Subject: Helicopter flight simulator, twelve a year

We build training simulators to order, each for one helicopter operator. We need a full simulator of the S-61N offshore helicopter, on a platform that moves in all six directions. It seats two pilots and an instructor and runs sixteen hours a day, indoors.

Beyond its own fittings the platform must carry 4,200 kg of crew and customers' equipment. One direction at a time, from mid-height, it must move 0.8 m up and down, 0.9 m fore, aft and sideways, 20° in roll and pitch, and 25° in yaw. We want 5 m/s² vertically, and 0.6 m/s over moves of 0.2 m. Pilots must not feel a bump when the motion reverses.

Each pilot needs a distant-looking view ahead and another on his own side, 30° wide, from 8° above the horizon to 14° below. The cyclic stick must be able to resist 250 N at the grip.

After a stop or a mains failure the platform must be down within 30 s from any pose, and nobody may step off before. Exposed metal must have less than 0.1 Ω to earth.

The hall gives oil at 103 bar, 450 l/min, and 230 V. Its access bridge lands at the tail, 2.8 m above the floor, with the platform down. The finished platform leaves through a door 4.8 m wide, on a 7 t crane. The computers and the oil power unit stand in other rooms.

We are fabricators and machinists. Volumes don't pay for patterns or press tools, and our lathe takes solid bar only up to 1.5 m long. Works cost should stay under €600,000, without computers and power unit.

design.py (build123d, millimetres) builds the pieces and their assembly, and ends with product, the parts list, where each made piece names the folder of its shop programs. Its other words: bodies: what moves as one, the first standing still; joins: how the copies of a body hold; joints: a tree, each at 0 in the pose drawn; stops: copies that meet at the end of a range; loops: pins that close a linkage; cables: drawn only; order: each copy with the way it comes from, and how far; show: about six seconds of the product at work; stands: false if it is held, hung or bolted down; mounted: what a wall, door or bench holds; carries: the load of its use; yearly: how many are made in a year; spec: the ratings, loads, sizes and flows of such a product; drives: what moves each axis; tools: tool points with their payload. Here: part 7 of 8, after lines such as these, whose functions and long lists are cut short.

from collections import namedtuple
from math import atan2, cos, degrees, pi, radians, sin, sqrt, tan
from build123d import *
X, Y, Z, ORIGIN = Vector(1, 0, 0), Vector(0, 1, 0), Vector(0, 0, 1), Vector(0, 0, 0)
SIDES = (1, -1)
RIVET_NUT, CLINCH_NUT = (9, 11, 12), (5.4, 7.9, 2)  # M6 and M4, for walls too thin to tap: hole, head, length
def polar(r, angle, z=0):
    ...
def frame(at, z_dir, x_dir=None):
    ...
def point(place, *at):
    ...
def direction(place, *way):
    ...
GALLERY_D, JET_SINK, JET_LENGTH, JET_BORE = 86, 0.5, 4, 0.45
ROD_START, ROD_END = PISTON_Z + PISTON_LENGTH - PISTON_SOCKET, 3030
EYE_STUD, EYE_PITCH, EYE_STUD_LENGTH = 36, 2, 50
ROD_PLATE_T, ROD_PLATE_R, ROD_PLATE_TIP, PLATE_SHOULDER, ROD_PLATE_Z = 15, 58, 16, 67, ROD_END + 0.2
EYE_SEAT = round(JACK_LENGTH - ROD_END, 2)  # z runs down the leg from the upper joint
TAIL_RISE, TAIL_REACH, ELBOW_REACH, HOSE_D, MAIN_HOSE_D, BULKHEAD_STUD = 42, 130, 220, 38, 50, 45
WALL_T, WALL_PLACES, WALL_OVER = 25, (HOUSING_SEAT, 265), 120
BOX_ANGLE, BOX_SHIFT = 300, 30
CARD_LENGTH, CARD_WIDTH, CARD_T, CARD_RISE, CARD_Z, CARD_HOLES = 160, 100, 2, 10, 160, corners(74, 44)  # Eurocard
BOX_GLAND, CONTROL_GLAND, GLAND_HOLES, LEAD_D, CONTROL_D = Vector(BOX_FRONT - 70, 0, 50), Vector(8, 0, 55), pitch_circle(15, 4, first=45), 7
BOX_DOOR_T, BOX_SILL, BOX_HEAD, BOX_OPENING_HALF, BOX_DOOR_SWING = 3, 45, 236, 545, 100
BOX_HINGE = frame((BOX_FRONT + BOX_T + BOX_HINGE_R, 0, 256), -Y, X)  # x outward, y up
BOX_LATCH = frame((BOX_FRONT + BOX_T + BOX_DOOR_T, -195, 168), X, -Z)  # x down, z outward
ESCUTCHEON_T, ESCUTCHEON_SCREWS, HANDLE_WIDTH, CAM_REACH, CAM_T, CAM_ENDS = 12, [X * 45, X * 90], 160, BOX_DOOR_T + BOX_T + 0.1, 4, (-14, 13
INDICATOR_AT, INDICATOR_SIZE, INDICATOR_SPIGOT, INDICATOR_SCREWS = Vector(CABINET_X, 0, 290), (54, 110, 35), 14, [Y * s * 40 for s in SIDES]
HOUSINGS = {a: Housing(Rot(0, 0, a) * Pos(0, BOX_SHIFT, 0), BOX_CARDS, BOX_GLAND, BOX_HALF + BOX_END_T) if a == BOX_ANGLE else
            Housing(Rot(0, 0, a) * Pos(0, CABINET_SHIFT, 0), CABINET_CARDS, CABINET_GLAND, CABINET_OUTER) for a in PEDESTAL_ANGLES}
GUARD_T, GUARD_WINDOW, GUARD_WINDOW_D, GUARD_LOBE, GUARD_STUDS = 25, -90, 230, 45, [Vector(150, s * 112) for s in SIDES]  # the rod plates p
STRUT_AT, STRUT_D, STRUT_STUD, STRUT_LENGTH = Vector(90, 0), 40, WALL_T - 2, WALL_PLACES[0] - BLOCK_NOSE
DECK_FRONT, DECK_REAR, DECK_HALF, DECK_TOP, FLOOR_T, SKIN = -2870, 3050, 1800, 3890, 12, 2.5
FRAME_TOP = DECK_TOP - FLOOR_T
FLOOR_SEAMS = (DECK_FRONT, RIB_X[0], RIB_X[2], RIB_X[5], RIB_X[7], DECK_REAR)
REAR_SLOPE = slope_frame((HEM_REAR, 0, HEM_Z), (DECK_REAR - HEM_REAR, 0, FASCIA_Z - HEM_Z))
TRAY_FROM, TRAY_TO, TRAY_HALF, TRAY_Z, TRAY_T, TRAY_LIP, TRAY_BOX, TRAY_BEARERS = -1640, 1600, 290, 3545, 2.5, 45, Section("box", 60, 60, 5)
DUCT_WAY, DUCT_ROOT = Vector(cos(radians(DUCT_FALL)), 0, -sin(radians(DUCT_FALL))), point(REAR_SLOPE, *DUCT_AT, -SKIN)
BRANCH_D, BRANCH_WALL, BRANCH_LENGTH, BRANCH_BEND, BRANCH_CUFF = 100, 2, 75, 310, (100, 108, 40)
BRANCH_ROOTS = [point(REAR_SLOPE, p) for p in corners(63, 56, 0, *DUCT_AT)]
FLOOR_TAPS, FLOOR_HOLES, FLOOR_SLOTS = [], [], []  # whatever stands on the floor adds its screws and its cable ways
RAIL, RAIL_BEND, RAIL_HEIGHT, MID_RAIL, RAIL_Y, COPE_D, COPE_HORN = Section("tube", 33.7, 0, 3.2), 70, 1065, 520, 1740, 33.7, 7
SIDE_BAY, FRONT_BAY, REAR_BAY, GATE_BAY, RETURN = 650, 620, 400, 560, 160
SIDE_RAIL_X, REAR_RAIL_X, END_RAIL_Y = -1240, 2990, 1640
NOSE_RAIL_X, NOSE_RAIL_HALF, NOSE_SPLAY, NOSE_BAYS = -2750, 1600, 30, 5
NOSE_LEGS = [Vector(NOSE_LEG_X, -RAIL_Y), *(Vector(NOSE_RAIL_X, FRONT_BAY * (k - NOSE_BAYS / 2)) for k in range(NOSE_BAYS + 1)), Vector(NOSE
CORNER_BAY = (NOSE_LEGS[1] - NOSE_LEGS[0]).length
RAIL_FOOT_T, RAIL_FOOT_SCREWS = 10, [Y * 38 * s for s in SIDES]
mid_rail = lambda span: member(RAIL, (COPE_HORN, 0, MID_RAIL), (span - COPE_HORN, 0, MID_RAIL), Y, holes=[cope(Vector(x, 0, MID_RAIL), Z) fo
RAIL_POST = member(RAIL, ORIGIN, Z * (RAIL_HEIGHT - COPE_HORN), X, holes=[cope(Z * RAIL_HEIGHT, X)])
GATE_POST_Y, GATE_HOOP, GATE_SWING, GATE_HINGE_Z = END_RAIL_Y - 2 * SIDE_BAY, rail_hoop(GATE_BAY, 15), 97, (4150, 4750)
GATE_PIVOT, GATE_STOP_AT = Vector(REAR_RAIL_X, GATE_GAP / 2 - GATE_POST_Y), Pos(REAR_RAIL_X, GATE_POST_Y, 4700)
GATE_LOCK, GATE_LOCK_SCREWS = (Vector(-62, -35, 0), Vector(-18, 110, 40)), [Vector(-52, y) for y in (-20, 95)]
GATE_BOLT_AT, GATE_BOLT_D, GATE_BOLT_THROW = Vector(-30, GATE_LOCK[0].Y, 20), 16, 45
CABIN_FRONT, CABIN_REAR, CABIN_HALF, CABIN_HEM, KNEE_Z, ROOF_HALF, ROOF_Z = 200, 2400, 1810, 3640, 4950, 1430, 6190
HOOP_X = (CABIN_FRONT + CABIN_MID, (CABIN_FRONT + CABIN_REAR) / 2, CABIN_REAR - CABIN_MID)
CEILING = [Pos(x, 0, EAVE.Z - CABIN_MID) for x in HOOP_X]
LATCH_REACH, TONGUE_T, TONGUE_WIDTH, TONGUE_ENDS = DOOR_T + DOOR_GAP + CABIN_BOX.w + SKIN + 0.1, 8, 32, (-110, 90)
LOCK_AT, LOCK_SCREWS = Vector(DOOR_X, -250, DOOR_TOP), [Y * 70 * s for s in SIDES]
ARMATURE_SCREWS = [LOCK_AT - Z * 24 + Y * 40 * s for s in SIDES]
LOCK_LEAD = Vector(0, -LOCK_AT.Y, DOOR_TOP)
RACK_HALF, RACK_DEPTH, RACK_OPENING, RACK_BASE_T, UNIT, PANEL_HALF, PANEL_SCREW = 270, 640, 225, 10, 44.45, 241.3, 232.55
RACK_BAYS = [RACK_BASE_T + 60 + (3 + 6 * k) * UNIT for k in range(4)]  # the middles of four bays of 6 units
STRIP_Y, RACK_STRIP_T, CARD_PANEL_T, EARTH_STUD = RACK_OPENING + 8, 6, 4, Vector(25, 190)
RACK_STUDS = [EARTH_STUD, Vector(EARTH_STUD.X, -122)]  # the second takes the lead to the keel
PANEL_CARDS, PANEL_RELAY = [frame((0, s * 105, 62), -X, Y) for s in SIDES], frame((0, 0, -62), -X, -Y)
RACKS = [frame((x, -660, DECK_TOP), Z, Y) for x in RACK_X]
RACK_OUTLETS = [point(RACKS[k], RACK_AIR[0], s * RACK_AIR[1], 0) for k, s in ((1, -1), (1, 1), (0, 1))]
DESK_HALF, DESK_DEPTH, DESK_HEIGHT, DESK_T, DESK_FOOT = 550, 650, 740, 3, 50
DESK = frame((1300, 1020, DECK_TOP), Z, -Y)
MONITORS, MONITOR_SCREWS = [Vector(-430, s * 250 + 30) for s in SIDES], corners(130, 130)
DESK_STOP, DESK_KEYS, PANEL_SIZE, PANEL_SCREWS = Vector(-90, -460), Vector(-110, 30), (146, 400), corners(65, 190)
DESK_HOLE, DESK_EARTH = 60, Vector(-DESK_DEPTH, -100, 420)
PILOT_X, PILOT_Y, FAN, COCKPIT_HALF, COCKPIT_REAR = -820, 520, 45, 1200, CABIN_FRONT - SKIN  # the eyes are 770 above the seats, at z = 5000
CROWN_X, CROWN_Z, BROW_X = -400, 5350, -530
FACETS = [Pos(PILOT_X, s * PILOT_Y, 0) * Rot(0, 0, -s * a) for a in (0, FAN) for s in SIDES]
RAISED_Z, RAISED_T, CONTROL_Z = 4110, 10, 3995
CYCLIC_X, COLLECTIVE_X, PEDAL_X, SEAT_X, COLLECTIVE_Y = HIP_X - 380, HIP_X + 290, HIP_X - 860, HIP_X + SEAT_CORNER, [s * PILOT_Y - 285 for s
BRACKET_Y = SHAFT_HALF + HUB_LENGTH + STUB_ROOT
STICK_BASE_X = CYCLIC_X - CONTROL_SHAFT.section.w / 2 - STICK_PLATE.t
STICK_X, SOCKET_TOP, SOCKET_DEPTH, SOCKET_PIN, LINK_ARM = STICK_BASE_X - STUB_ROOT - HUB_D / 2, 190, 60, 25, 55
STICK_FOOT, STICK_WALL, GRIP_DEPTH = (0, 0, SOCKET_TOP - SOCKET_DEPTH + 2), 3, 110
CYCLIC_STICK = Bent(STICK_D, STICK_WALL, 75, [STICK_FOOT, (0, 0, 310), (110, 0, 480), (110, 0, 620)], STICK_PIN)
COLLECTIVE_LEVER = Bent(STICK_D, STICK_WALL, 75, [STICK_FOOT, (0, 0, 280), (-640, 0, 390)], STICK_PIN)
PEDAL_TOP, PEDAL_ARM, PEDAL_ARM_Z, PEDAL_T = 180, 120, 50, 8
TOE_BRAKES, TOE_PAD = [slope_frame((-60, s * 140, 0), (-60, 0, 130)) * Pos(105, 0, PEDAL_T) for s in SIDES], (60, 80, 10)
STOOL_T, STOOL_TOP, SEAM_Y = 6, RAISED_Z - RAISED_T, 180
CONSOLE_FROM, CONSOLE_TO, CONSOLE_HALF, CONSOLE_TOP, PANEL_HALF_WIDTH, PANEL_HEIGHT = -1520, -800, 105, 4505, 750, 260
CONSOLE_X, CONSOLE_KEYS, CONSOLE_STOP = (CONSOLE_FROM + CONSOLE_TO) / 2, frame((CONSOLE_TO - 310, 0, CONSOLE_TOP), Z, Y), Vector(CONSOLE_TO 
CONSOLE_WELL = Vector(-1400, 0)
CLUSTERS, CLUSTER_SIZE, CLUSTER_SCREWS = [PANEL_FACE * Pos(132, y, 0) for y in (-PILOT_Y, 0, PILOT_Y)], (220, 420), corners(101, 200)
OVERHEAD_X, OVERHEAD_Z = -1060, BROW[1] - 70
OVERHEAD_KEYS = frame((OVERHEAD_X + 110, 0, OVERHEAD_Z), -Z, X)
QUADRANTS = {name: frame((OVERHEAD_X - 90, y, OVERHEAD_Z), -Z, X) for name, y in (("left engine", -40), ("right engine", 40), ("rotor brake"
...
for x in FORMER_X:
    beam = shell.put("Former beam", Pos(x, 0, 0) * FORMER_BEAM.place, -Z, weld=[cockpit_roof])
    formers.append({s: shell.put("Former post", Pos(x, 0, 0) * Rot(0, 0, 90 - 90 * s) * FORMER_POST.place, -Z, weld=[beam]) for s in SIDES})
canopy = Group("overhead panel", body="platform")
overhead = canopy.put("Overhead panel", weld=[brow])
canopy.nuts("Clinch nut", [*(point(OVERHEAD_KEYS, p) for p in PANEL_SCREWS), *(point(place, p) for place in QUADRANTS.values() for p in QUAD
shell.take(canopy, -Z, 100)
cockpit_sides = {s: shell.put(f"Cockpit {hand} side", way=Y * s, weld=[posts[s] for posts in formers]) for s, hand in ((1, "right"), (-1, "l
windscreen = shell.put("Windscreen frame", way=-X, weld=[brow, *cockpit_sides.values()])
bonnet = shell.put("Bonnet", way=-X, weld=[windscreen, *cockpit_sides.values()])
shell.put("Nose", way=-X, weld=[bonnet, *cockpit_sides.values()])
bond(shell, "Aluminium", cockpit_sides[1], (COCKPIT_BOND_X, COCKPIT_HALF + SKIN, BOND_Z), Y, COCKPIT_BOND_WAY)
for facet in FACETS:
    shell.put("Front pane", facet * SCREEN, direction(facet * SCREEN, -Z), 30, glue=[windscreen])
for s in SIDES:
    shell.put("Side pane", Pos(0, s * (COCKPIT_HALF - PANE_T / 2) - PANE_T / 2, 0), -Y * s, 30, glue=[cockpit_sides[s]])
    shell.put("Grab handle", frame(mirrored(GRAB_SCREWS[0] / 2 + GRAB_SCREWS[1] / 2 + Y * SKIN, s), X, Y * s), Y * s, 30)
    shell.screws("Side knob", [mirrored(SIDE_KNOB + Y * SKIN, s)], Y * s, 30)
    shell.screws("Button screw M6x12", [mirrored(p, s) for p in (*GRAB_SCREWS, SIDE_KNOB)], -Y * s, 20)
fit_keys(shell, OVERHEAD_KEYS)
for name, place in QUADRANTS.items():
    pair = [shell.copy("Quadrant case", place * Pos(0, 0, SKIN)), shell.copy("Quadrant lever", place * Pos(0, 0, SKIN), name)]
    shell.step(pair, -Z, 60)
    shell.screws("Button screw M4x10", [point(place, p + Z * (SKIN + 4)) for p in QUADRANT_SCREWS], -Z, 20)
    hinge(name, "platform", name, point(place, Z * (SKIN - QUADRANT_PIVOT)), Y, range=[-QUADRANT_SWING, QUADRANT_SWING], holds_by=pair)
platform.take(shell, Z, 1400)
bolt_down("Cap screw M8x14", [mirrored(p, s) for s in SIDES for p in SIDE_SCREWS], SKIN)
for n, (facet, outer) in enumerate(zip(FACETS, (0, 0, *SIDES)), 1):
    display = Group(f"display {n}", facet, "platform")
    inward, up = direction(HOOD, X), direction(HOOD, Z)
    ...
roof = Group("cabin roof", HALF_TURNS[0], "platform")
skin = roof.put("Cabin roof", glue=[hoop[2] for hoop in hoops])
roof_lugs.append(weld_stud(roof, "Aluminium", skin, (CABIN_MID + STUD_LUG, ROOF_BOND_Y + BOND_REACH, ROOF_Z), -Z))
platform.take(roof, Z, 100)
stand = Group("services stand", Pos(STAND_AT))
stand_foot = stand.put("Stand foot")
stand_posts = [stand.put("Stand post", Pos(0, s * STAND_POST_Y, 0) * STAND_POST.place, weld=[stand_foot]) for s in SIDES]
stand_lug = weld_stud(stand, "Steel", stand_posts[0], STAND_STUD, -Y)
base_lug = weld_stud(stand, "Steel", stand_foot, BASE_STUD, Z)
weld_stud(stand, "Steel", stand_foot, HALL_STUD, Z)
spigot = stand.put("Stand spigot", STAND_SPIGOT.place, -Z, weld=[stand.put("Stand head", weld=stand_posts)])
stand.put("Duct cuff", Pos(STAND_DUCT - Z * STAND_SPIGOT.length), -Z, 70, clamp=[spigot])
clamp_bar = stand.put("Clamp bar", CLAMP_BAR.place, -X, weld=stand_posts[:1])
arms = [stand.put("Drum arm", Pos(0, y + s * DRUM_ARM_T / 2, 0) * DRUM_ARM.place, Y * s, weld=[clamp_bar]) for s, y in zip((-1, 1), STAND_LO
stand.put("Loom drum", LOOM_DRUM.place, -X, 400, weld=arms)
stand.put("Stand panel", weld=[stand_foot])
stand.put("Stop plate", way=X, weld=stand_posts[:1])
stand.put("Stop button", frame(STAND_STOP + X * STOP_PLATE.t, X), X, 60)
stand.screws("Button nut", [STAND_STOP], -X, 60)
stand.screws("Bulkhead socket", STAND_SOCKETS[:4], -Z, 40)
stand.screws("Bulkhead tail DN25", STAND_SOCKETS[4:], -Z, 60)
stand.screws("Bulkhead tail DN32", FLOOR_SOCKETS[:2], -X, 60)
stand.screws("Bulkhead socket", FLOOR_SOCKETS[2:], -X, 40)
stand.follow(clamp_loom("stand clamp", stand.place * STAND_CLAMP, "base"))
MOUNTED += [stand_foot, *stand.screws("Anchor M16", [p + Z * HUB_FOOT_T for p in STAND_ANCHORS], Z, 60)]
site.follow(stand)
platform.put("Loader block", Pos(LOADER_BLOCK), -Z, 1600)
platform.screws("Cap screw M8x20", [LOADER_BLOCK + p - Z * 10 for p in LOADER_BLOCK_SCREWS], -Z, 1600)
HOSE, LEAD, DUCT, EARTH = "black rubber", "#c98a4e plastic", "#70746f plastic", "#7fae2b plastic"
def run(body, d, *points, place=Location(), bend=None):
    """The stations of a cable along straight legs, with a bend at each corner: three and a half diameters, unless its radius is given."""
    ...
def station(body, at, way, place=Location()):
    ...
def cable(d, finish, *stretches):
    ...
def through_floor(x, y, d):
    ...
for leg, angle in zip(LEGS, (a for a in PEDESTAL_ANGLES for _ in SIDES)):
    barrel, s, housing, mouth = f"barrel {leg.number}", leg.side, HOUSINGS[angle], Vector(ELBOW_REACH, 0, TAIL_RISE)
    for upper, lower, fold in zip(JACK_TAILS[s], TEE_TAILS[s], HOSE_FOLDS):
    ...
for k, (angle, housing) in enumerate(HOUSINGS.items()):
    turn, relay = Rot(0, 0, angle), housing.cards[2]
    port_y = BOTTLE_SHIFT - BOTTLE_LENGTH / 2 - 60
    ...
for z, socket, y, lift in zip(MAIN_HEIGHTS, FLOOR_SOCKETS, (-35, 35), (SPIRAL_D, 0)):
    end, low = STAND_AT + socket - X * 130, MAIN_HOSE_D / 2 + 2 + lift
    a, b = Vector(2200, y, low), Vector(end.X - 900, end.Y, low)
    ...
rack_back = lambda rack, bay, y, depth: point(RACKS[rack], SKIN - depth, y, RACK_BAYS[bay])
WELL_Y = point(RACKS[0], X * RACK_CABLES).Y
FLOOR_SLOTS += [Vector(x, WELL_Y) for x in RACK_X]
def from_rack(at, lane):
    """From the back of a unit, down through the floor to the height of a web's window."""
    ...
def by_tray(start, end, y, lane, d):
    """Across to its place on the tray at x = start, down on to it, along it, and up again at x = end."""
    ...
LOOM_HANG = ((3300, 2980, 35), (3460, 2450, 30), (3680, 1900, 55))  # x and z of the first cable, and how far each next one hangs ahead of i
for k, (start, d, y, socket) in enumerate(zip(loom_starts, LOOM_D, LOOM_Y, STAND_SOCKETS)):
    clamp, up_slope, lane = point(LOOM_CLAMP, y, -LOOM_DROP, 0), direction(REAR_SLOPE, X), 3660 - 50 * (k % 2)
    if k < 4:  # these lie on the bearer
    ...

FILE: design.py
# The four air hoses carry 0.19 m3/s at 6.5 m/s. Half of it goes through the amplifiers' rack, whose 1.9 kW warm it by 17 K
AIR_WAYS = ((RACK_OUTLETS[1], 330, [(2350, -1000, 3645), (1750, -995, 3585)], 3585), (NOSE_OUTLET, 140, [(2200, -920, 3505)], 3505),
            (RACK_OUTLETS[0], 140, [(2150, -1190, 3590)], 3590), (RACK_OUTLETS[2], 330, [(2350, -1335, 3645), (1900, -1350, 3650), (1150, -1350, 3650)], 3565))
through_floor(NOSE_OUTLET.X, NOSE_OUTLET.Y, BRANCH_D)
for root, (outlet, straight, way, low) in zip(BRANCH_ROOTS, AIR_WAYS):
    mouth = root - DUCT_WAY * BRANCH_LENGTH
    cable(BRANCH_D, DUCT, run("platform", BRANCH_D, mouth, mouth - DUCT_WAY * straight, *way, (outlet.X, outlet.Y, low), outlet + Z * 30, bend=BRANCH_BEND))

# ---- On the platform: loaders, displays, instruments, panels, stop buttons, monitors and the door's lock
valve_ports = {"collective": (Vector(COLLECTIVE_X - 90, BRACKET_Y - 42, CONTROL_Z), -X), "cyclic pitch": (Vector(CYCLIC_X - 90, BRACKET_Y - 42, CONTROL_Z), -X),
               "cyclic roll": (Vector(STICK_BASE_X - 42, PILOT_Y + 90, CONTROL_Z), Y), "pedals": (Vector(PEDAL_X, PILOT_Y + 90, DECK_TOP + 55), Y)}
for k, (axis, (ports, out)) in enumerate(valve_ports.items()):
    row = RACKS[0] * Pos(SKIN, 0, RACK_BAYS[2 + k // 2]) * PANEL_CARDS[k % 2] * Pos(0, 8 - CARD_WIDTH / 2, CARD_RISE + 14)
    card = point(row, 9, 0, 0)  # the lead ends on the force transducer's terminal, and its other cores break out to those of the valve and the angle transducer
    for x, side in ((-27, -1), (27, 1)):
        cable(4, HOSE, *(station("platform", at, Z, row) for at in (X * x, Vector(9 + side * 6, 0, 90))))
    drop = Vector(RACKS[0].position.X + 5 + 12 * k, WELL_Y + 75, card.Z)
    through_floor(*tuple(ports + out * 100)[:2], 70)
    for n, d in enumerate((12, 12, 8)):
        port, lane = ports + out.cross(Z) * 22 * (n - 1), 3715 - 16 * n
        riser, outlet = port + out * 100, LOADER_BLOCK + Vector(-75 + 40 * k + 18 * n, -45, lane - FRAME_TOP)
        if n < 2:
            way = [outlet, *by_tray(outlet.X, riser.X, 160 - 28 * k - 14 * n, lane, d)]
        else:
            way = [card, (card.X, drop.Y, card.Z), *from_rack(drop, lane), *by_tray(drop.X, riser.X, -60 - 10 * k, lane, d)]
        way += [(riser.X, riser.Y, lane), (riser.X, riser.Y, DECK_TOP + 10)]
        if axis == "cyclic roll":
            cable(d, HOSE, run("platform", d, *way), station("cyclic pitch", port, -out))
        else:
            cable(d, HOSE, run("platform", d, *way[:-1], riser, port))
    if k % 2 == 0:  # each card panel holds one of the loader block's two valves open
        card, coil = point(row, -9, 0, 0), LOADER_BLOCK + LOADER_COILS[k // 2]
        drop, x = Vector(RACKS[0].position.X + 60 + 6 * k, WELL_Y + 75, card.Z), coil.X - 50
        cable(LEAD_D, LEAD, run("platform", LEAD_D, card, (card.X, drop.Y, card.Z), *from_rack(drop, coil.Z), *by_tray(drop.X, x, 10 + 5 * k, coil.Z, LEAD_D), (x, coil.Y, coil.Z), coil))
for k, (facet, s) in enumerate(zip(FACETS, SIDES * 2)):  # and share an amplifier
    start, mouth, out = rack_back(1, max(k - 1, 0), 45 - 40 * k, 290), point(facet, COWL_MOUTH), direction(facet, COWL_WAY)
    x, y, lane, bend = -930 + 45 * (k // 2), s * (GANTRY_Y + 55 - 55 * (k // 2)), 3715, mouth + out * 110
    foot = bend + direction(facet, X) * 340
    under = [*from_rack(start, lane), *by_tray(start.X, x, -270 + 32 * k, lane, 30), (x, y, lane), (*through_floor(x, y, 30), DECK_TOP + 150)]
    over = [(GANTRY_HEAD_X + 75, y, GANTRY_Z - 200), (GANTRY_HEAD_X + 75, y, CROWN_Z + 15), (GANTRY_HEAD_X + 75, foot.Y, CROWN_Z + 15), (foot.X, foot.Y, CROWN_Z + 15)]
    cable(30, "#8d9294 plastic", run("platform", 30, *under, *over, bend, mouth, mouth - out * (COWL_TO - SPLITTER_U - TUBE_SHIFT - TUBE_YOKE[0] / 2)))
through_floor(CONSOLE_WELL.X, CONSOLE_WELL.Y, 70)


def up_console(k, y):
    start, lane, x = rack_back(0, 1, -150 - 14 * k, 260), 3650 + 10 * k, CONSOLE_WELL.X + 10 * (k - 1)
    return [*from_rack(start, lane), *by_tray(start.X, x, -140 + 10 * k, lane, 8), (x, y, lane), (x, y, 4260)]


cluster_backs = [[point(place, -50, y, z) for y in (-80, 0, 80) for z in (SKIN - 70, -100)] for place in CLUSTERS]
cable(8, HOSE, run("platform", 8, *up_console(0, -12), (CONSOLE_FROM + 40, 0, 4420), (CONSOLE_FROM + 40, 0, CONSOLE_TOP + 20), cluster_backs[1][3] - Z * 35, cluster_backs[1][3],
                   cluster_backs[1][2]))
for a, b in ((cluster_backs[1][:2], cluster_backs[0][4:]), (cluster_backs[1][4:], cluster_backs[2][:2])):
    cable(8, HOSE, run("platform", 8, *a, *b[::-1]))
console_keys = point(CONSOLE_KEYS, Z * (SKIN - 45))
cable(8, HOSE, run("platform", 8, *up_console(1, 12), (console_keys.X, 12, 4380), console_keys + Y * 12))
cable(8, HOSE, run("platform", 8, *up_console(2, -12), (CONSOLE_STOP.X, 0, 4340), CONSOLE_STOP + Z * (SKIN - 50)))


def to_console(k, body, points, *under):
    """The lead of a grip or a toe brake: down its control, slack under the raised floor, and up to the console's keys."""
    rise = CONSOLE_WELL + polar(32, 45 * k + 22.5)
    end = console_keys + Vector(-150 + 12 * k, rise.Y)
    cable(4, HOSE, run(body, 4, *points), run("platform", 4, *((*p, LEAD_Z) for p in under), rise + Z * LEAD_Z, rise + Z * 4240, end - Z * 90, end))


LEAD_Z = STOOL_TOP - 20
for k, s in zip((0, 7), SIDES):
    at, inboard = Vector(STICK_X, s * PILOT_Y, CONTROL_Z), -Y * s
    path = [at + p + inboard * 16 for p in (Vector(CYCLIC_STICK.points[-1]) - Z * GRIP_DEPTH, *CYCLIC_STICK.points[2:0:-1], Z * (SOCKET_TOP + 50))]
    to_console(k, STICKS[s], [*path, at + inboard * 26 + Z * (SOCKET_TOP + 10), at + inboard * 26 + Z * (RAISED_Z - CONTROL_Z)], (STICK_X - 50, s * (PILOT_Y - 110)), (STICK_X - 50, s * 30))
for k, y in zip((1, 6), COLLECTIVE_Y):
    at, tip, knee, s = Vector(COLLECTIVE_X, y, CONTROL_Z), Vector(COLLECTIVE_LEVER.points[-1]), Vector(COLLECTIVE_LEVER.points[1]), 1 if y > 0 else -1
    path = [at + p + Y * 16 for p in (tip + (knee - tip).normalized() * GRIP_DEPTH, knee, Z * (SOCKET_TOP + 50))]
    to_console(k, "collective", [*path, at + Y * 28 + Z * (SOCKET_TOP + 10), at + Y * 28 + Z * (RAISED_Z - CONTROL_Z)], (COLLECTIVE_X - 80, y - s * 30), (COLLECTIVE_X - 80, s * 60), (CONSOLE_WELL.X + 60, s * 60))
for k, (s, side) in zip((2, 3, 4, 5), ((1, 1), (1, -1), (-1, 1), (-1, -1))):
    at = Vector(PEDAL_X, s * PILOT_Y, PEDAL_Z + PEDAL_TOP)
    pad = at + point(TOE_BRAKES[side < 0], 0, side * TOE_PAD[1] / 2, TOE_PAD[2] / 2)
    down = at + Vector(-10, side * 26)
    path = [pad, pad - Y * side * 30, (at.X - 50, at.Y + side * 35, at.Z + 20), (at.X - 50, at.Y + side * 35, at.Z - 22), down - Z * 24, down - Z * 60]
    to_console(k, PEDALS[s], path, (PEDAL_X + 50, at.Y + side * 30), (PEDAL_X + 60 + 5 * side, s * (PILOT_Y - 120)), (PEDAL_X + 60 + 5 * side, s * 20 + 6 * side))
start, x, y, z = rack_back(0, 1, -110, 260), -560, 20 - COCKPIT_HALF, OVERHEAD_Z + 35  # the overhead keys, and from them the three levers
cable(8, HOSE, run("platform", 8, *from_rack(start, 3700), *by_tray(start.X, x, -110, 3700, 8), (x, -1000, 3700), (*through_floor(x, -1000, 8), 3990), (-190, y, 3990),
                   (-170, y, 4200), (-170, y, z), (OVERHEAD_KEYS.position.X, y, z), (OVERHEAD_KEYS.position.X, -175, z)))
for place in QUADRANTS.values():
    cable(4, HOSE, run("platform", 4, (OVERHEAD_KEYS.position.X - 53, place.position.Y, z), (place.position.X + QUADRANT_BODY[0] / 2, place.position.Y, z)))
desk_x, desk_y = through_floor(1240, DESK.position.Y + 520, 90)

for k, (at, z) in enumerate(((MONITORS[0], DESK_T), (MONITORS[1], DESK_T), (DESK_KEYS, DESK_T - 45), (DESK_STOP, DESK_T - 50))):
    start, end, lane = rack_back(1, 3, -135 - 18 * k, 260), point(DESK, at + Z * (DESK_HEIGHT + z)), 3690 + 11 * k
    x = desk_x + 25 * (k - 1.5)
    cable(8, HOSE, run("platform", 8, *from_rack(start, lane), (start.X, 400, lane), (x, 400, lane), (x, desk_y, lane), (x, desk_y, 4200), end - Z * 110, end))
for k, m in enumerate(MONITORS):  # their mains, from the outlets of the top amplifier
    start, end, lane, x = rack_back(1, 2, 52 + 12 * k, 290), point(DESK, m + Vector(-15, 0, DESK_HEIGHT + DESK_T)), 3724 + 11 * k, desk_x + 25 * (k - 0.5)
    cable(8, HOSE, run("platform", 8, *from_rack(start, lane), (start.X, 340, lane), (x + 130, 340, lane), (x + 130, desk_y - 20, lane), (x, desk_y - 20, lane),
                       (x, desk_y - 20, 4200), end - Z * 110, end))
for rack, depth in ((0, 280), (1, 290)):  # each rack is earthed from the unit that takes its mains, and is bolted to the floor
    back, low = Vector(SKIN - depth, EARTH_STUD.Y, RACK_BAYS[0] - 90), RACK_BASE_T + 10
    cable(5, EARTH, run("platform", 5, back, back - X * 30, (back.X - 30, back.Y, low), EARTH_STUD + Vector(-5, 0, low), place=RACKS[rack]))
earth, stud = point(RACKS[1], EARTH_STUD + Vector(-5, 0, RACK_BASE_T + 17)), point(DESK, DESK_EARTH + X * 17)  # the console is earthed from rack 2
cable(5, EARTH, run("platform", 5, *from_rack(earth, 3680), (earth.X, 300, 3680), (desk_x, 300, 3680), (desk_x, desk_y + 22, 3680), (desk_x, desk_y + 22, stud.Z - 80), stud))
# Within the racks: 24 V to the interface; 24 V, the stop chain and two trim commands to each relay card and on to its loader cards, with their angles and torques
# back in the same leads; mains and video from one amplifier to the next
jumpers = [(0, Vector(SKIN - 280, 20, RACK_BAYS[0]), Vector(SKIN - 260, 20, RACK_BAYS[1]), -330)]
for k, z in enumerate(RACK_BAYS[2:]):
    terminal = lambda card, x, edge: point(Pos(SKIN, 0, z) * card, x, edge * (CARD_WIDTH / 2 - 8), CARD_RISE + 14)
    jumpers.append((0, Vector(SKIN - 260, 0, RACK_BAYS[1] + 95 - 25 * k), terminal(PANEL_RELAY, 0, -1), -300 - 15 * k))
    jumpers += [(0, terminal(PANEL_RELAY, -33 * s, 1), terminal(card, 0, 1), -70) for s, card in zip(SIDES, PANEL_CARDS)]
jumpers += [(1, *(Vector(SKIN - 290, y, RACK_BAYS[bay + k] + z) for k, z in ((0, 60), (1, -60))), -330) for bay in (0, 1) for y in (-170, -130)]
for rack, a, b, x in jumpers:
    cable(8, HOSE, run("platform", 8, a, (x, a.Y, a.Z), (x, b.Y, b.Z), b, place=RACKS[rack]))
ends = rack_back(0, 1, -195, 260), rack_back(1, 3, 130, 260)  # 24 V, data and the stop chain from one interface to the other
cable(8, HOSE, run("platform", 8, *from_rack(ends[0], 3690), *by_tray(ends[0].X, ends[1].X, -100, 3690, 8), *from_rack(ends[1], 3690)[::-1]))
for k, (x, y) in enumerate(((2255, 480), (2930, 500))):  # the door's lock, and the gate's
    start, lane = rack_back(1, 3, 100 + 12 * k, 260), 3730
    under = [*from_rack(start, lane), *by_tray(start.X, TRAY_TO + 130, 40 + 10 * k, lane, 8), (x, 40 + 10 * k, lane), (x, y, lane)]
    lock = point(GATE_STOP_AT, -40, GATE_LOCK[1].Y, 20) if k else LOCK_LEAD + X * HOOP_X[2]
    above = [(x, y, lock.Z), (lock.X, lock.Y + 20, lock.Z)] if k else [(x, y, lock.Z + 110), (x, lock.Y + 80, lock.Z + 110), lock + Z * 110]
    cable(8, HOSE, run("platform", 8, *under, (*through_floor(x, y, 8), 4200), *above, lock))
start, y, z = rack_back(1, 3, 0, 260), 130 - CABIN_HALF, CEILING[1].position.Z - 25  # the lamps and the loudspeaker: up the middle hoop, then along the roof
cable(8, HOSE, run("platform", 8, *from_rack(start, 3730), (start.X, y, 3730), (*through_floor(start.X, y, 8), 4200), (start.X, 60 - CABIN_HALF, 4400),
                   (start.X, 60 - CABIN_HALF, KNEE_Z - 20), (start.X, 70 - ROOF_HALF, z), (start.X, -135, z)))
for a, b in ((HOOP_X[1] - 22, HOOP_X[0] + 100), (HOOP_X[1] + 22, HOOP_X[2] - 22)):
    cable(8, HOSE, run("platform", 8, (a, 0, z + 20), (b, 0, z + 20)))
socket, button = FLOOR_SOCKETS[4] + X * 18, STAND_STOP + X * (STOP_PLATE.t - 50)  # the stop button on the stand joins the chain at a control cable's plug
cable(8, HOSE, run("base", 8, button, button - X * 65, (button.X - 65, button.Y, socket.Z + 120), (button.X - 65, socket.Y, socket.Z), socket, place=Pos(STAND_AT)))

# ---- The rails and the gate go on last
gate_posts = {}
rail = Group("nose rail", Pos(0, 0, DECK_TOP + RAIL_FOOT_T), "platform")
top = rail.put("Nose hoop")
legs = [top, *(rail.put("Rail post", Pos(p) * Rot(0, 0, 90) * RAIL_POST.place, -Z, 600, weld=[top]) for p in NOSE_LEGS[1:-1]), top]
for k, (a, b) in enumerate(zip(NOSE_LEGS, NOSE_LEGS[1:])):
    name, bay = ("Front mid rail", FRONT_BAY) if a.X == b.X else ("Corner mid rail", CORNER_BAY)
    rail.put(name, frame(a, Z, b - a) * mid_rail(bay).place, -Z, 600, weld=legs[k : k + 2])
feet = [Pos(p) * Rot(0, 0, 90 * (p.X == NOSE_RAIL_X)) for p in NOSE_LEGS]
for place, leg_copy in zip(feet, legs):
    rail.put("Rail foot", place * Pos(0, 0, -RAIL_FOOT_T), -Z, 30, weld=[leg_copy])
bond(rail, "Steel", legs[1], NOSE_LEGS[1] + Vector(0, RAIL.w / 2, BOND_Z - rail.place.position.Z), Y, Y)
platform.take(rail, Z, 100)
for row in (feet[1:-1], feet[:1], feet[-1:]):
    bolt_down("Cap screw M8x20", [point(place, p) for place in row for p in RAIL_FOOT_SCREWS], RAIL_FOOT_T)
for s, hand in ((1, "right"), (-1, "left")):
    fit_rail(f"{hand} rail", SIDE_RAIL_X, s * RAIL_Y, 0, "Side hoop", "Side mid rail", SIDE_BAY, 2)
    gate_posts[s] = fit_rail(f"{hand} rear rail", REAR_RAIL_X, s * END_RAIL_Y, -90 * s, "Rear hoop", "Rear mid rail", SIDE_BAY, 2, "Rear rail post", "Rear rail foot",
                             gate_stop=s > 0)
    fit_rail(f"{hand} rear side rail", REAR_RAIL_X, s * RAIL_Y, 180, "Rear side rail", "Short mid rail", REAR_BAY, 1, "Rear rail post", "Rear rail foot", posts=1)
gate = Group("gate", Pos(REAR_RAIL_X, -GATE_BAY / 2, DECK_TOP + RAIL_FOOT_T) * Rot(0, 0, 90), "gate")
gate_hoop = gate.put("Gate hoop")
gate.put("Gate mid rail", mid_rail(GATE_BAY).place, -Z, 600, weld=[gate_hoop])
platform.take(gate, -X, 100)

for z, turn in zip(GATE_HINGE_Z, (0, 180)):  # the upper hinge stands on its head, so that the gate can't lift off
    place = Pos(GATE_PIVOT + Z * z) * Rot(0, turn, 0)
    pair = [platform.copy("Gate hinge pin", place), platform.copy("Gate hinge socket", place, "gate")]
    platform.step(pair, -X, 40)
    JOINS.extend([[pair[0], gate_posts[-1], "weld"], [pair[1], gate_hoop, "weld"]])
gate_lock = [platform.copy("Gate lock", GATE_STOP_AT), platform.copy("Gate bolt", GATE_STOP_AT, "gate bolt")]
platform.step(gate_lock, -X, 60)
platform.screws("Cap screw M6x55", [point(GATE_STOP_AT, p + Z * GATE_LOCK[1].Z) for p in GATE_LOCK_SCREWS], Z, 65)
JOINTS.append({"name": "gate bolt", "type": "slide", "on": "platform", "moves": "gate bolt", "at": on_site(point(GATE_STOP_AT, GATE_BOLT_AT)), "axis": rounded(Y),
               "range": [0, GATE_BOLT_THROW], "holds_by": gate_lock})
hinge("gate", "platform", "gate", GATE_PIVOT + Z * GATE_HINGE_Z[0], Z, range=[0, GATE_SWING], holds_by="hand", after={"gate bolt": GATE_BOLT_THROW})
STOPS.extend([*({"joint": "gate bolt", "at": at, "between": gate_lock[::-1]} for at in (0, GATE_BOLT_THROW)), {"joint": "gate", "at": 0, "between": [gate_hoop, "Gate stop-1"]}])
box_hinge, box_latch, box_leaves = HOUSINGS[BOX_ANGLE].place * BOX_HINGE, HOUSINGS[BOX_ANGLE].place * BOX_LATCH, ["Box hinge leaf-1", "Box hinge-1"]
hinge("box door", "base", "box door", box_hinge.position, direction(box_hinge, Z), range=[0, BOX_DOOR_SWING], holds_by=box_leaves[::-1], after={"box handle": 90})
hinge("box handle", "box door", "box handle", box_latch.position, direction(box_latch, -Z), range=[0, 90], holds_by=["Escutcheon-1", "T handle-1"])
STOPS.extend([{"joint": "box door", "at": 0, "between": ["Box door-1", "Box face-1"]}, {"joint": "box door", "at": BOX_DOOR_SWING, "between": box_leaves}])
grommets = Group("grommets", body="platform")  # they go in as soon as the floor is laid
plate_under = lambda p: "Floor plate " + "ABCDE"[sum(p.X > seam for seam in FLOOR_SEAMS[1:])] + "-1"
for piece, p in (*((f"Grommet {d}", p) for p, d in FLOOR_HOLES), *(("Slot trim", p) for p in FLOOR_SLOTS)):
    JOINS.append([grommets.copy(piece, Pos(p + Z * DECK_TOP)), plate_under(p), "press"])
grommets.step(grommets.copies, Z, 20)
floor_studs = Group("floor studs", body="platform")
floor_studs.screws("Floor earth stud", [stud for _, stud, side in BONDS if side > 0], Z, 20)
platform.steps[FLOOR_LAID:FLOOR_LAID] = grommets.steps + floor_studs.steps
site.follow(platform)

# ---- Protective earth: the straps, a lead from each rack to the keel, the main lead from the keel to the stand, and one from the stand to the base
for lug, stud, side in BONDS:
    end = stud + Z * side * STUD_LUG
    cable(BOND_D, EARTH, run("platform", BOND_D, lug, (lug.X, lug.Y, end.Z), end))
cable(BOND_D, EARTH, run("platform", BOND_D, *roof_lugs))
for place, lug in zip(RACKS, keel_lugs):
    cable(BOND_D, EARTH, run("platform", BOND_D, *from_rack(point(place, RACK_STUDS[1] + Z * (RACK_BASE_T + STUD_LUG)), 3680), (lug.X, lug.Y, 3680), lug))
# The main lead is tied into the loop between its first two cables; its sheath is black, with green and yellow sleeves at the ends
lug, y, up_slope = keel_lugs[-1], EARTH_WAY.at.X, direction(REAR_SLOPE, X)
ways, in_loom = (point(LOOM_CLAMP, EARTH_WAY.at), point(stand.place * STAND_CLAMP, EARTH_WAY.at)), point(LOOM_CLAMP, y, -LOOM_DROP, 0)
cable(MAIN_EARTH_D, HOSE, run("platform", MAIN_EARTH_D, lug, lug + Y * 60, ways[0] - up_slope * 200, ways[0] + up_slope * 60, in_loom + up_slope * 240,
                              *((x - spread / 2, y, z) for x, z, spread in LOOM_HANG), bend=100),
      *(station("base", (STAND_AT.X + STAND_LOOM_X, y, z), Z) for z in (STAND_TOP - LOOP_TAIL, DRUM_AT.Z)),
      *(station("base", p, Z) for p in (ways[1] - Z * 30, ways[1] + Z * 30, stand_lug)))
low = MAIN_EARTH_D / 2
cable(MAIN_EARTH_D, HOSE, run("base", MAIN_EARTH_D, base_lug, base_lug - X * 80, (base_lug.X - 180, base_lug.Y, low), (base_lug.X - 470, base_lug.Y, low),
                              *((x, 200, low) for x in (2400, 900)), (260, hub_lug.Y, low), hub_lug + X * 45, hub_lug))

# ======================================================================== pieces
S355, S235, ALLOY, C45, BRONZE = "structural steel S355", "mild steel S235", "alloy steel 42CrMo4", "steel C45", "phosphor bronze"
SHEET_ALU, BAR_ALU, TUBE_ALU = "aluminium 5052-H32", "aluminium 6061-T6", "aluminium 6063-T6"
BLACK, CHARCOAL, GREY, WHITE, RED, OXIDE = "#1d1d1f paint", "#333634 paint", "#8d9294 paint", "#f4f5f3 paint", "#a5503c paint", "#6e392c paint"


def made(folder, material, finish, **more):
    return {"folder": folder, "material": material, "finish": finish, **more}


def bought(name, material, finish, grams, **more):
    return {"bought": name, "material": material, "finish": finish, "grams": grams, **more}


def thread(male, d, pitch, a, b):
    return {"male": male, "d": d, "pitch": pitch, "from": list(a), "to": list(b)}


PIECES = {
    # universal joints
    "Yoke": made("yoke", ALLOY, BLACK),
    "Yoke housing": made("yoke_housing", C45, BLACK),
    "Clamp washer": made("clamp_washer", C45, "zinc steel"),
    "Cross pin": made("cross_pin", ALLOY, "ground steel"),
    "Pin spacer": made("pin_spacer", C45, "ground steel"),
    "Cup 32016": bought("taper roller bearing 32016, 80 x 125 x 29", "bearing steel 100Cr6", "ground steel", 390),
    "Cone 32016": bought("taper roller bearing 32016, 80 x 125 x 29", "bearing steel 100Cr6", "ground steel", 880),
    "Cup 32012": bought("taper roller bearing 32012, 60 x 95 x 23", "bearing steel 100Cr6", "ground steel", 180),
    "Cone 32012": bought("taper roller bearing 32012, 60 x 95 x 23", "bearing steel 100Cr6", "ground steel", 410),
    "Inner ring 61910": bought("shielded ball bearing 61910-2Z, 50 x 72 x 12", "bearing steel 100Cr6", "ground steel", 50),
    "Outer ring 61910": bought("shielded ball bearing 61910-2Z, 50 x 72 x 12", "bearing steel 100Cr6", "ground steel", 85),
    "Yoke seal": bought("rotary shaft seal 100 x 125 x 12, type A, nbr", "rubber NBR", "black rubber", 110),
    "Eye seal": bought("rotary shaft seal 75 x 95 x 10, type A, nbr", "rubber NBR", "black rubber", 55),
    "Bearing shim": bought("peelable laminated shim ring 17 x 56, sold 3 thick and peeled to 2", "steel", "ground steel", 35),
    "End cover": bought("rubber-cased end cover 95 x 10, nbr", "rubber NBR", "black rubber", 70),
    "Grease nipple": bought("straight lubricating nipple, thread M8 x 1", "steel", "zinc steel", 4, threads=[thread(True, 8, 1, (0, 0, 0), (0, 0, -5.5))]),
    # jacks
    "Cap": made("cap", ALLOY, BLACK),
    "Barrel": made("barrel", S355, "#4a4f50 paint"),
    "Port collar": made("port_collar", S355, CHARCOAL),
    "Valve saddle": made("valve_saddle", S355, CHARCOAL),
    "Sensor lug": made("sensor_lug", S355, CHARCOAL),
    "Cap tube": made("cap_tube", S355, CHARCOAL),
    "Head tube": made("head_tube", S355, CHARCOAL),
    "Head flange": made("head_flange", S355, CHARCOAL),
    "Stop tube": made("stop_tube", BRONZE, "bronze"),
    "Restrictor": bought(f"orifice screw M4 x 4, jet {JET_BORE}, precoated with thread lock", "brass", "brass", 0.4, threads=[thread(True, 4, 0.7, (0, 0, 0), (0, 0, -JET_LENGTH))]),
    "Head": made("head", C45, CHARCOAL),
    "Head cover": made("head_cover", S235, "zinc steel"),
    "Piston": made("piston", "ductile iron", "ground steel"),
    "Piston ring": bought("piston seal ring 90 x 3, split, cast iron", "cast iron", "blackened steel", 19, flexible=True),
    "Rod": made("rod", "hardened shaft steel", "chrome", threads=[thread(False, EYE_STUD, EYE_PITCH, Z * ROD_END, Z * (ROD_END - EYE_STUD_LENGTH - 4))]),
    "Rod plate": made("rod_plate", S355, "zinc steel"),
    "Rod eye": made("rod_eye", ALLOY, CHARCOAL, threads=[thread(True, EYE_STUD, EYE_PITCH, Z * (EYE_SEAT + EYE_STUD_LENGTH), Z * (EYE_SEAT + 5))]),
    "Manifold": made("manifold", BAR_ALU, BLACK),
    "Bearing pipe": made("bearing_pipe", "copper", "copper"),
    "Drain pipe": made("drain_pipe", "copper", "copper"),
    "Barrel O-ring": {"bought": "ORING 85x3", "material": "rubber NBR"},  # 90 Shore A
    "Port O-ring": {"bought": "ORING 23x2.5", "material": "rubber NBR"},
    "Rod seal": bought("low-friction hydraulic rod seal 63.5 x 78.5 x 10, nbr", "rubber NBR", "black rubber", 16),
    "Wiper": bought("rod wiper 63.5 x 76 x 8, nbr", "rubber NBR", "black rubber", 12),
    "Servo valve": bought("two-stage servo valve ISO 10372-06, 230 l/min, 2:1 asymmetric spool with its wide side on B, coil 8 mA, null biased to retract, with port seals",
                          "aluminium", "aluminium", 5400),
    "Filter": bought("manifold-mounted pressure filter 240 l/min, 3 um, 160 bar, with port seals", "aluminium", WHITE, 12000),
    "Abort valve": bought("abort valve ISO 10372-06 sandwich, 240 l/min, 24 V 20 W; without current it shuts the servo valve off in 0.3 s, feeds A from P at 70 bar "
                          "and bleeds B to T at 23 l/min; with port seals", "steel", GREY, 6800),
    "Relief valve": bought("relief valve with anti-cavitation check, set to 125 bar, 240 l/min, with port seals", "steel", BLACK, 1200),
    "Lead cleat": made("lead_cleat", S235, "#4a4f50 paint"),
    "Pressure transducer": bought("pressure transducer 160 bar, 24 V, 0 to 10 V, M14 x 1.5", "stainless steel", "stainless steel", 160,
                                  threads=[thread(True, 14, 1.5, (0, 0, 0), (0, 0, -9))]),
    "Banjo": bought("banjo coupling 10L, M14 x 1.5, with hollow bolt, sealing rings and cutting ring", "steel", "zinc steel", 110,
                    threads=[thread(True, 14, 1.5, (0, 0, 0), (0, 0, -9))]),
    "Hose tail": bought("swivel elbow M27 x 2 with crimped hose sleeve DN25, 165 bar", "steel", "#cfc6a4 paint", 1500, threads=[thread(True, 27, 2, (0, 0, 0), (0, 0, -16))]),
    "Port plug": bought("sealing plug M27 x 2 with hexagon socket, 400 bar", "steel", "blackened steel", 85, threads=[thread(True, 27, 2, (0, 0, 0), (0, 0, -16))]),
    "Transducer tube": bought("linear position transducer 1600 mm, 24 V, 0 to 10 V", "aluminium", "#dcdcda paint", 2100),
    "Transducer rod": bought("linear position transducer 1600 mm, 24 V, 0 to 10 V", "stainless steel", "stainless steel", 900,
                             threads=[thread(True, 10, 1.5, (0, 0, ROD_PLATE_Z + 28), (0, 0, ROD_PLATE_Z))]),
    "Transducer nut": {"bought": "ISO4032 M10"},
    "Set screw M8x14": {"bought": "ISO4026 M8x14"},
    # pedestals and floor piping
    "Sole plate": made("sole_plate", S235, OXIDE),
    "Pedestal foot": made("pedestal_foot", S355, CHARCOAL),
    "Pedestal cheek": made("pedestal_cheek", S355, "#575753 paint"),
    "Cheek rim": made("cheek_rim", S355, BLACK),
    "Pedestal wall": made("pedestal_wall", S355, BLACK),
    "Accumulator": bought("bladder accumulator 50 l, 210 bar, with oil and gas valves", "steel", "#2b2926 paint", 110000),  # on the supply, precharged to 60 bar
    "Accumulator tail": bought("stud coupling M27 x 2 with swivel nut and crimped sleeve DN25, 165 bar", "steel", "zinc steel", 900, threads=[thread(True, 27, 2, (0, 0, 0), (0, 0, -16))]),
    "Accumulator strap": made("accumulator_strap", S235, "#55504c paint"),
    "Middle block": made("middle_block", S355, BLACK),
    "Middle block foot": made("middle_block_foot", S235, BLACK),
    "Pedestal block": made("pedestal_block", S355, BLACK),
    "Main pipe": made("main_pipe", S355, BLACK),
    "Pressure riser": made("pressure_riser", S355, "#4a4f50 paint"),
    "Return riser": made("return_riser", S355, "#4a4f50 paint"),
    "Riser tee": made("riser_tee", S355, "#cfc6a4 paint"),
    "Pipe stand": made("pipe_stand", S235, BLACK),
    "Trunking": made("trunking", S235, "#93968b paint"),
    "Supply tail": bought("stud coupling M36 x 2 with sealing ring, swivel nut and crimped sleeve DN32, 125 bar", "steel", "zinc steel", 1100,
                          threads=[thread(True, 36, 2, (0, 0, 0), (0, 0, -18))]),
    "Bulkhead tail DN32": bought("bulkhead coupling ISO 8434-1 28L, M36 x 2, with swivel nut and crimped sleeve DN32, 125 bar", "steel", "zinc steel", 1200,
                                 threads=[thread(True, 36, 2, ORIGIN, -Z * BULKHEAD_STUD)]),
    "Bulkhead tail DN25": bought("bulkhead coupling ISO 8434-1 28L, M36 x 2, with swivel nut and crimped sleeve DN25, 165 bar", "steel", "zinc steel", 1100,
                                 threads=[thread(True, 36, 2, ORIGIN, -Z * BULKHEAD_STUD)]),
    "Box body": made("box_body", S235, CHARCOAL),
    "Box face": made("box_face", S235, CHARCOAL),
    "Box end": made("box_end", S235, CHARCOAL),
    "Box door": made("box_door", S235, CHARCOAL),
    "Box hinge": bought("continuous friction hinge 1100 long, 12 Nm, stop at 100 degrees, one leaf to weld on", "steel", CHARCOAL, 2300),
    "Box hinge leaf": bought("continuous friction hinge 1100 long, 12 Nm, stop at 100 degrees, one leaf to weld on", "steel", CHARCOAL, 1000),
    "Box chart": made("box_chart", SHEET_ALU, "#e3e2e6 paint"),
    "Cabinet foot": made("cabinet_foot", S235, BLACK),
    "Cabinet plate": made("cabinet_plate", S235, BLACK),
    "Cabinet side": made("cabinet_side", S235, BLACK),
    "Indicator side": made("indicator_side", S235, BLACK),
    "Cabinet roof": made("cabinet_roof", S235, BLACK),
    "Cabinet cover": made("cabinet_cover", S235, BLACK),
    "T handle": bought("quarter-turn T-handle latch 160 mm with escutcheon and sprung detents at both ends, square 12", "zinc", "chrome", 420,
                       threads=[thread(False, 8, 1.25, -Z * (CAM_REACH + CAM_T - 0.2), Z * (16.2 - CAM_REACH - CAM_T))]),
    "Escutcheon": bought("quarter-turn T-handle latch 160 mm with escutcheon and sprung detents at both ends, square 12", "zinc", "chrome", 380,
                         threads=[thread(False, 4, 0.7, p, p + Z * 7) for p in ESCUTCHEON_SCREWS]),
    "Box cam": made("box_cam", S235, "zinc steel"),
    "Pressure gauge": bought("electric panel gauge 100 mm, 24 V, 0 to 10 V for 160 bar, with back terminals and clamp", "stainless steel", WHITE, 600),
    "Pressure indicator": bought("pressure indicator in a surface box, 24 V, 0 to 10 V for 160 bar, with back terminals", "ABS", "white plastic", 190,
                                 threads=[thread(False, 4, 0.7, p, p + Z * 10) for p in INDICATOR_SCREWS]),
    "Cable gland": bought("four-hole gland, thread M32 x 1.5, for leads of 7 mm", "brass", "nickel", 130, threads=[thread(True, 32, 1.5, (0, 0, 0), (0, 0, -8))]),
    "Control gland": bought("cable gland M20 x 1.5, for a cable of 7 to 13 mm", "brass", "nickel", 55, threads=[thread(True, 20, 1.5, (0, 0, 0), (0, 0, -8))]),
    "Relay card": made("relay_card", "FR4", "green"),
    "Servo card": made("servo_card", "FR4", "green"),
    "Loader card": made("loader_card", "FR4", "green"),
    "Card spacer": bought("spacer sleeve 4.3 x 8 x 10, nylon", "PA6", "white plastic", 0.4),
    # truss
    "Block top": made("block_top", S355, CHARCOAL),
    "Block wall": made("block_wall", S355, CHARCOAL, threads=[thread(False, 20, 2.5, STRUT_AT, STRUT_AT + Z * WALL_T)]),
    "Block cheek": made("block_cheek", S355, CHARCOAL),
    "Block back": made("block_back", S355, CHARCOAL),
    "Block guard": made("block_guard", S355, CHARCOAL, threads=[thread(False, 24, 3, p, p + Z * GUARD_T) for p in GUARD_STUDS]),
    "Prop stud": made("prop_stud", C45, "zinc steel", threads=[thread(True, 24, 3, (0, 0, 2 - GUARD_T), (0, 0, -6))]),
    "Guard strut": made("guard_strut", C45, CHARCOAL, threads=[thread(True, 20, 2.5, -Z * STRUT_STUD, -Z * 5)]),
    "Top chord": made("top_chord", S355, CHARCOAL),
    "Bottom chord": made("bottom_chord", S355, CHARCOAL),
    "Ring tie": made("ring_tie", S355, CHARCOAL),
    "Top tie": made("top_tie", S355, CHARCOAL),
    "Truss post": made("truss_post", S355, CHARCOAL),
    "Left diagonal": made("left_diagonal", S355, CHARCOAL),
    "Right diagonal": made("right_diagonal", S355, CHARCOAL),
    "Truss brace": made("truss_brace", S355, CHARCOAL),
    "Gusset": made("gusset", S355, CHARCOAL),
    "Truss pad": made("truss_pad", S355, CHARCOAL),
    # deck
    "Deck pad": made("deck_pad", S355, BLACK),
    "Keel": made("keel", S355, BLACK),
    "Bearer": made("bearer", S355, BLACK),
    "Keel web": made("keel_web", S355, BLACK),
    "Skirt strip": made("skirt_strip", S235, BLACK),
    "Cross beam": made("cross_beam", S355, BLACK),
    "End beam": made("end_beam", S355, BLACK),
    "Right edge beam": made("right_edge_beam", S355, BLACK),
    "Left edge beam": made("left_edge_beam", S355, BLACK),
    "Outrigger rib": made("outrigger_rib", S235, BLACK),
    "Tray bearer": made("tray_bearer", S235, BLACK),
    "Cable tray": made("cable_tray", S235, BLACK),
    "Loom beam": made("loom_beam", S355, BLACK),
    "Loom pad": made("loom_pad", S355, BLACK),
    "Floor plate A": made("floor_plate_a", SHEET_ALU, GREY),
    "Floor plate B": made("floor_plate_b", SHEET_ALU, GREY),
    "Floor plate C": made("floor_plate_c", SHEET_ALU, GREY),
    "Floor plate D": made("floor_plate_d", SHEET_ALU, GREY),
    "Floor plate E": made("floor_plate_e", SHEET_ALU, GREY),
    "Front right skirt": made("front_right_skirt", SHEET_ALU, WHITE),
    "Front left skirt": made("front_left_skirt", SHEET_ALU, WHITE),
    "Rear right skirt": made("rear_right_skirt", SHEET_ALU, WHITE),
    "Rear left skirt": made("rear_left_skirt", SHEET_ALU, WHITE),
    "Front skirt": made("front_skirt", SHEET_ALU, WHITE),
    "Rear skirt": made("rear_skirt", SHEET_ALU, WHITE),
    "Duct spigot": made("duct_spigot", TUBE_ALU, WHITE),
    "Branch stub": made("branch_stub", TUBE_ALU, WHITE),
    "Lifting lug": made("lifting_lug", S355, CHARCOAL),
    "Lattice hanger": made("lattice_hanger", S235, CHARCOAL),
    "Lattice post": made("lattice_post", S235, CHARCOAL),
    "Lattice heel": made("lattice_heel", S235, CHARCOAL),
    "Lattice strut": made("lattice_strut", S235, CHARCOAL),
    "Lattice rail": made("lattice_rail", S235, CHARCOAL),
    "Lattice tie": made("lattice_tie", S235, CHARCOAL),
    "Lattice diagonal": made("lattice_diagonal", S235, CHARCOAL),
    "Lattice foot": made("lattice_foot", S235, CHARCOAL),
    # rails
    "Side hoop": made("side_hoop", S235, WHITE),
    "Rear hoop": made("side_hoop", S235, RED),
    "Nose hoop": made("nose_hoop", S235, WHITE),
    "Rear side rail": made("rear_side_rail", S235, RED),
    "Rail post": made("rail_post", S235, WHITE),
    "Rear rail post": made("rail_post", S235, RED),
    "Side mid rail": made("side_mid_rail", S235, WHITE),
    "Rear mid rail": made("side_mid_rail", S235, RED),
    "Front mid rail": made("front_mid_rail", S235, WHITE),
    "Corner mid rail": made("corner_mid_rail", S235, WHITE),
    "Short mid rail": made("short_mid_rail", S235, RED),
    "Rail foot": made("rail_foot", S235, WHITE),
    "Rear rail foot": made("rail_foot", S235, RED),
    "Gate hoop": made("gate_hoop", S235, RED),
    "Gate mid rail": made("gate_mid_rail", S235, RED),
    "Gate stop": made("gate_stop", S235, RED),
    "Gate hinge pin": bought("weld-on bullet hinge 80 x 16, pin 8", "steel", RED, 80),
    "Gate hinge socket": bought("weld-on bullet hinge 80 x 16, pin 8", "steel", RED, 60),
    "Gate lock": bought("gate bolt, locked by its spring and drawn by a solenoid 24 V 8 W, with bolt and gate contacts and a hand release", "steel", GREY, 1100),
    "Gate bolt": bought("gate bolt, locked by its spring and drawn by a solenoid 24 V 8 W, with bolt and gate contacts and a hand release", "stainless steel",
                        "stainless steel", 165),
    # cabin
    "Side sill": made("side_sill", BAR_ALU, WHITE),
    "End sill": made("end_sill", BAR_ALU, WHITE),
    "Cabin post": made("cabin_post", TUBE_ALU, WHITE),
    "Rafter": made("rafter", TUBE_ALU, WHITE),
    "Roof beam": made("roof_beam", TUBE_ALU, WHITE),
    "Stringer": made("stringer", TUBE_ALU, WHITE),
    "Wall post": made("wall_post", TUBE_ALU, WHITE),
    "Door lintel": made("door_lintel", TUBE_ALU, WHITE),
    "Portal lintel": made("portal_lintel", TUBE_ALU, WHITE),
    "Hinge plate": made("hinge_plate", SHEET_ALU, WHITE),
    "Cabin side": made("cabin_side", SHEET_ALU, WHITE),
    "Cabin roof": made("cabin_roof", SHEET_ALU, WHITE),
    "Front wall": made("front_wall", SHEET_ALU, WHITE),
    "Rear wall": made("rear_wall", SHEET_ALU, WHITE),
    "Drip rail": made("drip_rail", TUBE_ALU, "aluminium"),
    "Door": made("door", SHEET_ALU, WHITE),
    "Hinge post": bought("cranked lift-off hinge 90 mm, pin 8", "stainless steel", "stainless steel", 200),
    "Hinge leaf": bought("cranked lift-off hinge 90 mm, pin 8", "stainless steel", "stainless steel", 190),
    "Door magnet": bought("electromagnetic door lock 1800 N, 24 V 6 W, with door contact", "steel", "aluminium", 1200),
    "Door armature": bought("armature plate for a door magnet, 120 x 36 x 12", "steel", "zinc steel", 400, threads=[thread(False, 6, 1, p - LOCK_AT, p - LOCK_AT - X * 12)
            for p in ARMATURE_SCREWS]),
    "Latch case": bought("quarter-turn lever latch with sprung detents at both ends, reach 60, square 12", "zinc", "chrome", 330),
    "Latch lever": bought("quarter-turn lever latch with sprung detents at both ends, reach 60, square 12", "zinc", "chrome", 420,
                          threads=[thread(False, 8, 1.25, -Z * (LATCH_REACH + TONGUE_T - 0.2), -Z * (LATCH_REACH - 10))]),
    "Latch tongue": made("latch_tongue", S235, "zinc steel"),
    "Door buffer": bought("rubber buffer 40 x 40 with stud M8 x 10", "rubber NR", "black rubber", 75, threads=[thread(True, 8, 1.25, ORIGIN, -Z * 10)]),
    "Cabin lamp": bought("cabin lamp 24 V 15 W, with dimmer", "aluminium", WHITE, 500),
    "Loudspeaker": bought("powered loudspeaker 24 V 30 W for rotor and engine sound and the intercom", "ABS", "black plastic", 1800),
    "Pull handle": bought("bow handle 180 mm, M6", "aluminium", "aluminium", 105, threads=[thread(False, 6, 1, (0, 0, s * 90), (14, 0, s * 90)) for s in SIDES]),
    "Rack base": made("rack_base", S235, GREY),
    "Rack side": made("rack_side", S235, GREY),
    "Rack strip": made("rack_strip", S235, GREY),
    "Rack runner": made("rack_runner", S235, GREY),
    "Earth stud": bought("earthing stud M6 with nuts and toothed washers", "brass", "brass", 12, threads=[thread(True, 6, 1, (0, 0, 0), (0, 0, -8))]),
    "Rivet nut": bought("blind rivet nut M6, small countersunk head, sheet 0.5-3, steel", "steel", "zinc steel", 3.4,
                        threads=[thread(False, 6, 1, (0, 0, 6.5 - RIVET_NUT[2]), (0, 0, -RIVET_NUT[2]))]),
    "Clinch nut": {"bought": "CLINCH M4"},
    "Rack back": made("rack_back", S235, GREY),
    "Rack top": made("rack_top", S235, GREY),
    "Card panel": made("card_panel", SHEET_ALU, "aluminium"),
    "Power supply": bought("19 inch power supply, 230 V in, 24 V 20 A out, with switch and fuse", "steel", CHARCOAL, 24000),
    "Interface unit": bought("19 inch input and output unit on the host's data link, with analogue and switched channels in and out, 24 V 60 W", "steel", CHARCOAL, 14000),
    "Amplifier": bought("19 inch deflection and video amplifier for one or two tubes, 230 V 600 W, with switch and fuse", "steel", CHARCOAL, 27000),
    "Desk top": made("desk_top", S235, GREY),
    "Desk end": made("desk_end", S235, GREY),
    "Monitor": bought("17 inch monitor, 230 V 90 W, with switch and fuse", "steel", "#cfc6a4 paint", 19000, threads=[thread(False, 6, 1, p, p + Z * 12) for p in MONITOR_SCREWS]),
    "Switch panel": bought("panel of 12 lit keys, 24 V, 146 mm wide", "aluminium", BLACK, 1400),
    "Stop button": bought("latching mushroom stop switch, M22 x 1, 24 V 6 A", "brass", "#c0281e paint", 110, threads=[thread(True, 22, 1, (0, 0, 0), (0, 0, -25))]),
    "Button nut": bought("switch lock nut M22 x 1", "brass", "nickel", 12, threads=[thread(False, 22, 1, (0, 0, 0), (0, 0, 6))]),
    "Seat": bought("crew seat with harness and floor rails", "aluminium", "#39424e paint", 28000),
    "Instructor seat": bought("high crew seat with harness and floor rails", "aluminium", "#39424e paint", 29000),
    # cockpit
    "Cockpit right side": made("cockpit_right_side", SHEET_ALU, WHITE),
    "Cockpit left side": made("cockpit_left_side", SHEET_ALU, WHITE),
    "Nose": made("nose", SHEET_ALU, WHITE),
    "Bonnet": made("bonnet", SHEET_ALU, WHITE),
    "Windscreen frame": made("windscreen_frame", SHEET_ALU, WHITE),
    "Cockpit roof": made("cockpit_roof", SHEET_ALU, WHITE),
    "Cockpit brow": made("cockpit_brow", SHEET_ALU, WHITE),
    "Former post": made("former_post", TUBE_ALU, WHITE),
    "Former beam": made("former_beam", TUBE_ALU, WHITE),
    "Front pane": made("front_pane", "acrylic", "clear"),
    "Side pane": made("side_pane", "acrylic", "#1b1a18 plastic"),
    "Grab handle": bought("bow handle 270 mm, M6", "aluminium", "aluminium", 140, threads=[thread(False, 6, 1, (0, 0, s * 135), (14, 0, s * 135)) for s in SIDES]),
    "Side knob": bought("mushroom knob 32 mm, M6", "bakelite", "black plastic", 16, threads=[thread(False, 6, 1, ORIGIN, Z * 12)]),
    # flying controls
    "Loader case": bought("hydraulic rotary actuator 200 Nm at 103 bar, with servo valve, torque and angle transducers", "steel", GREY, 4200),
    "Loader shaft": bought("hydraulic rotary actuator 200 Nm at 103 bar, with servo valve, torque and angle transducers", "steel", "ground steel", 1100),
    "Idler housing": made("idler_housing", BAR_ALU, "aluminium"),
    "Idler spindle": made("idler_spindle", C45, "ground steel"),
    "Idler spacer": made("idler_spacer", C45, "ground steel"),
    "Idler washer": made("idler_washer", C45, "zinc steel"),
    "Inner ring 6005": {"bought": "BEARING 6005"},
    "Outer ring 6005": {"bought": "BEARING 6005"},
    "Shaft hub": made("shaft_hub", S235, GREY),
    "Control shaft": made("control_shaft", S235, GREY),
    "Loader bracket": made("loader_bracket", S235, GREY),
    "Stick plate": made("stick_plate", S235, GREY),
    "Stick socket": made("stick_socket", BAR_ALU, BLACK),
    "Lever socket": made("lever_socket", S235, GREY),
    "Cyclic stick": made("cyclic_stick", S355, BLACK),
    "Collective lever": made("collective_lever", S355, BLACK),
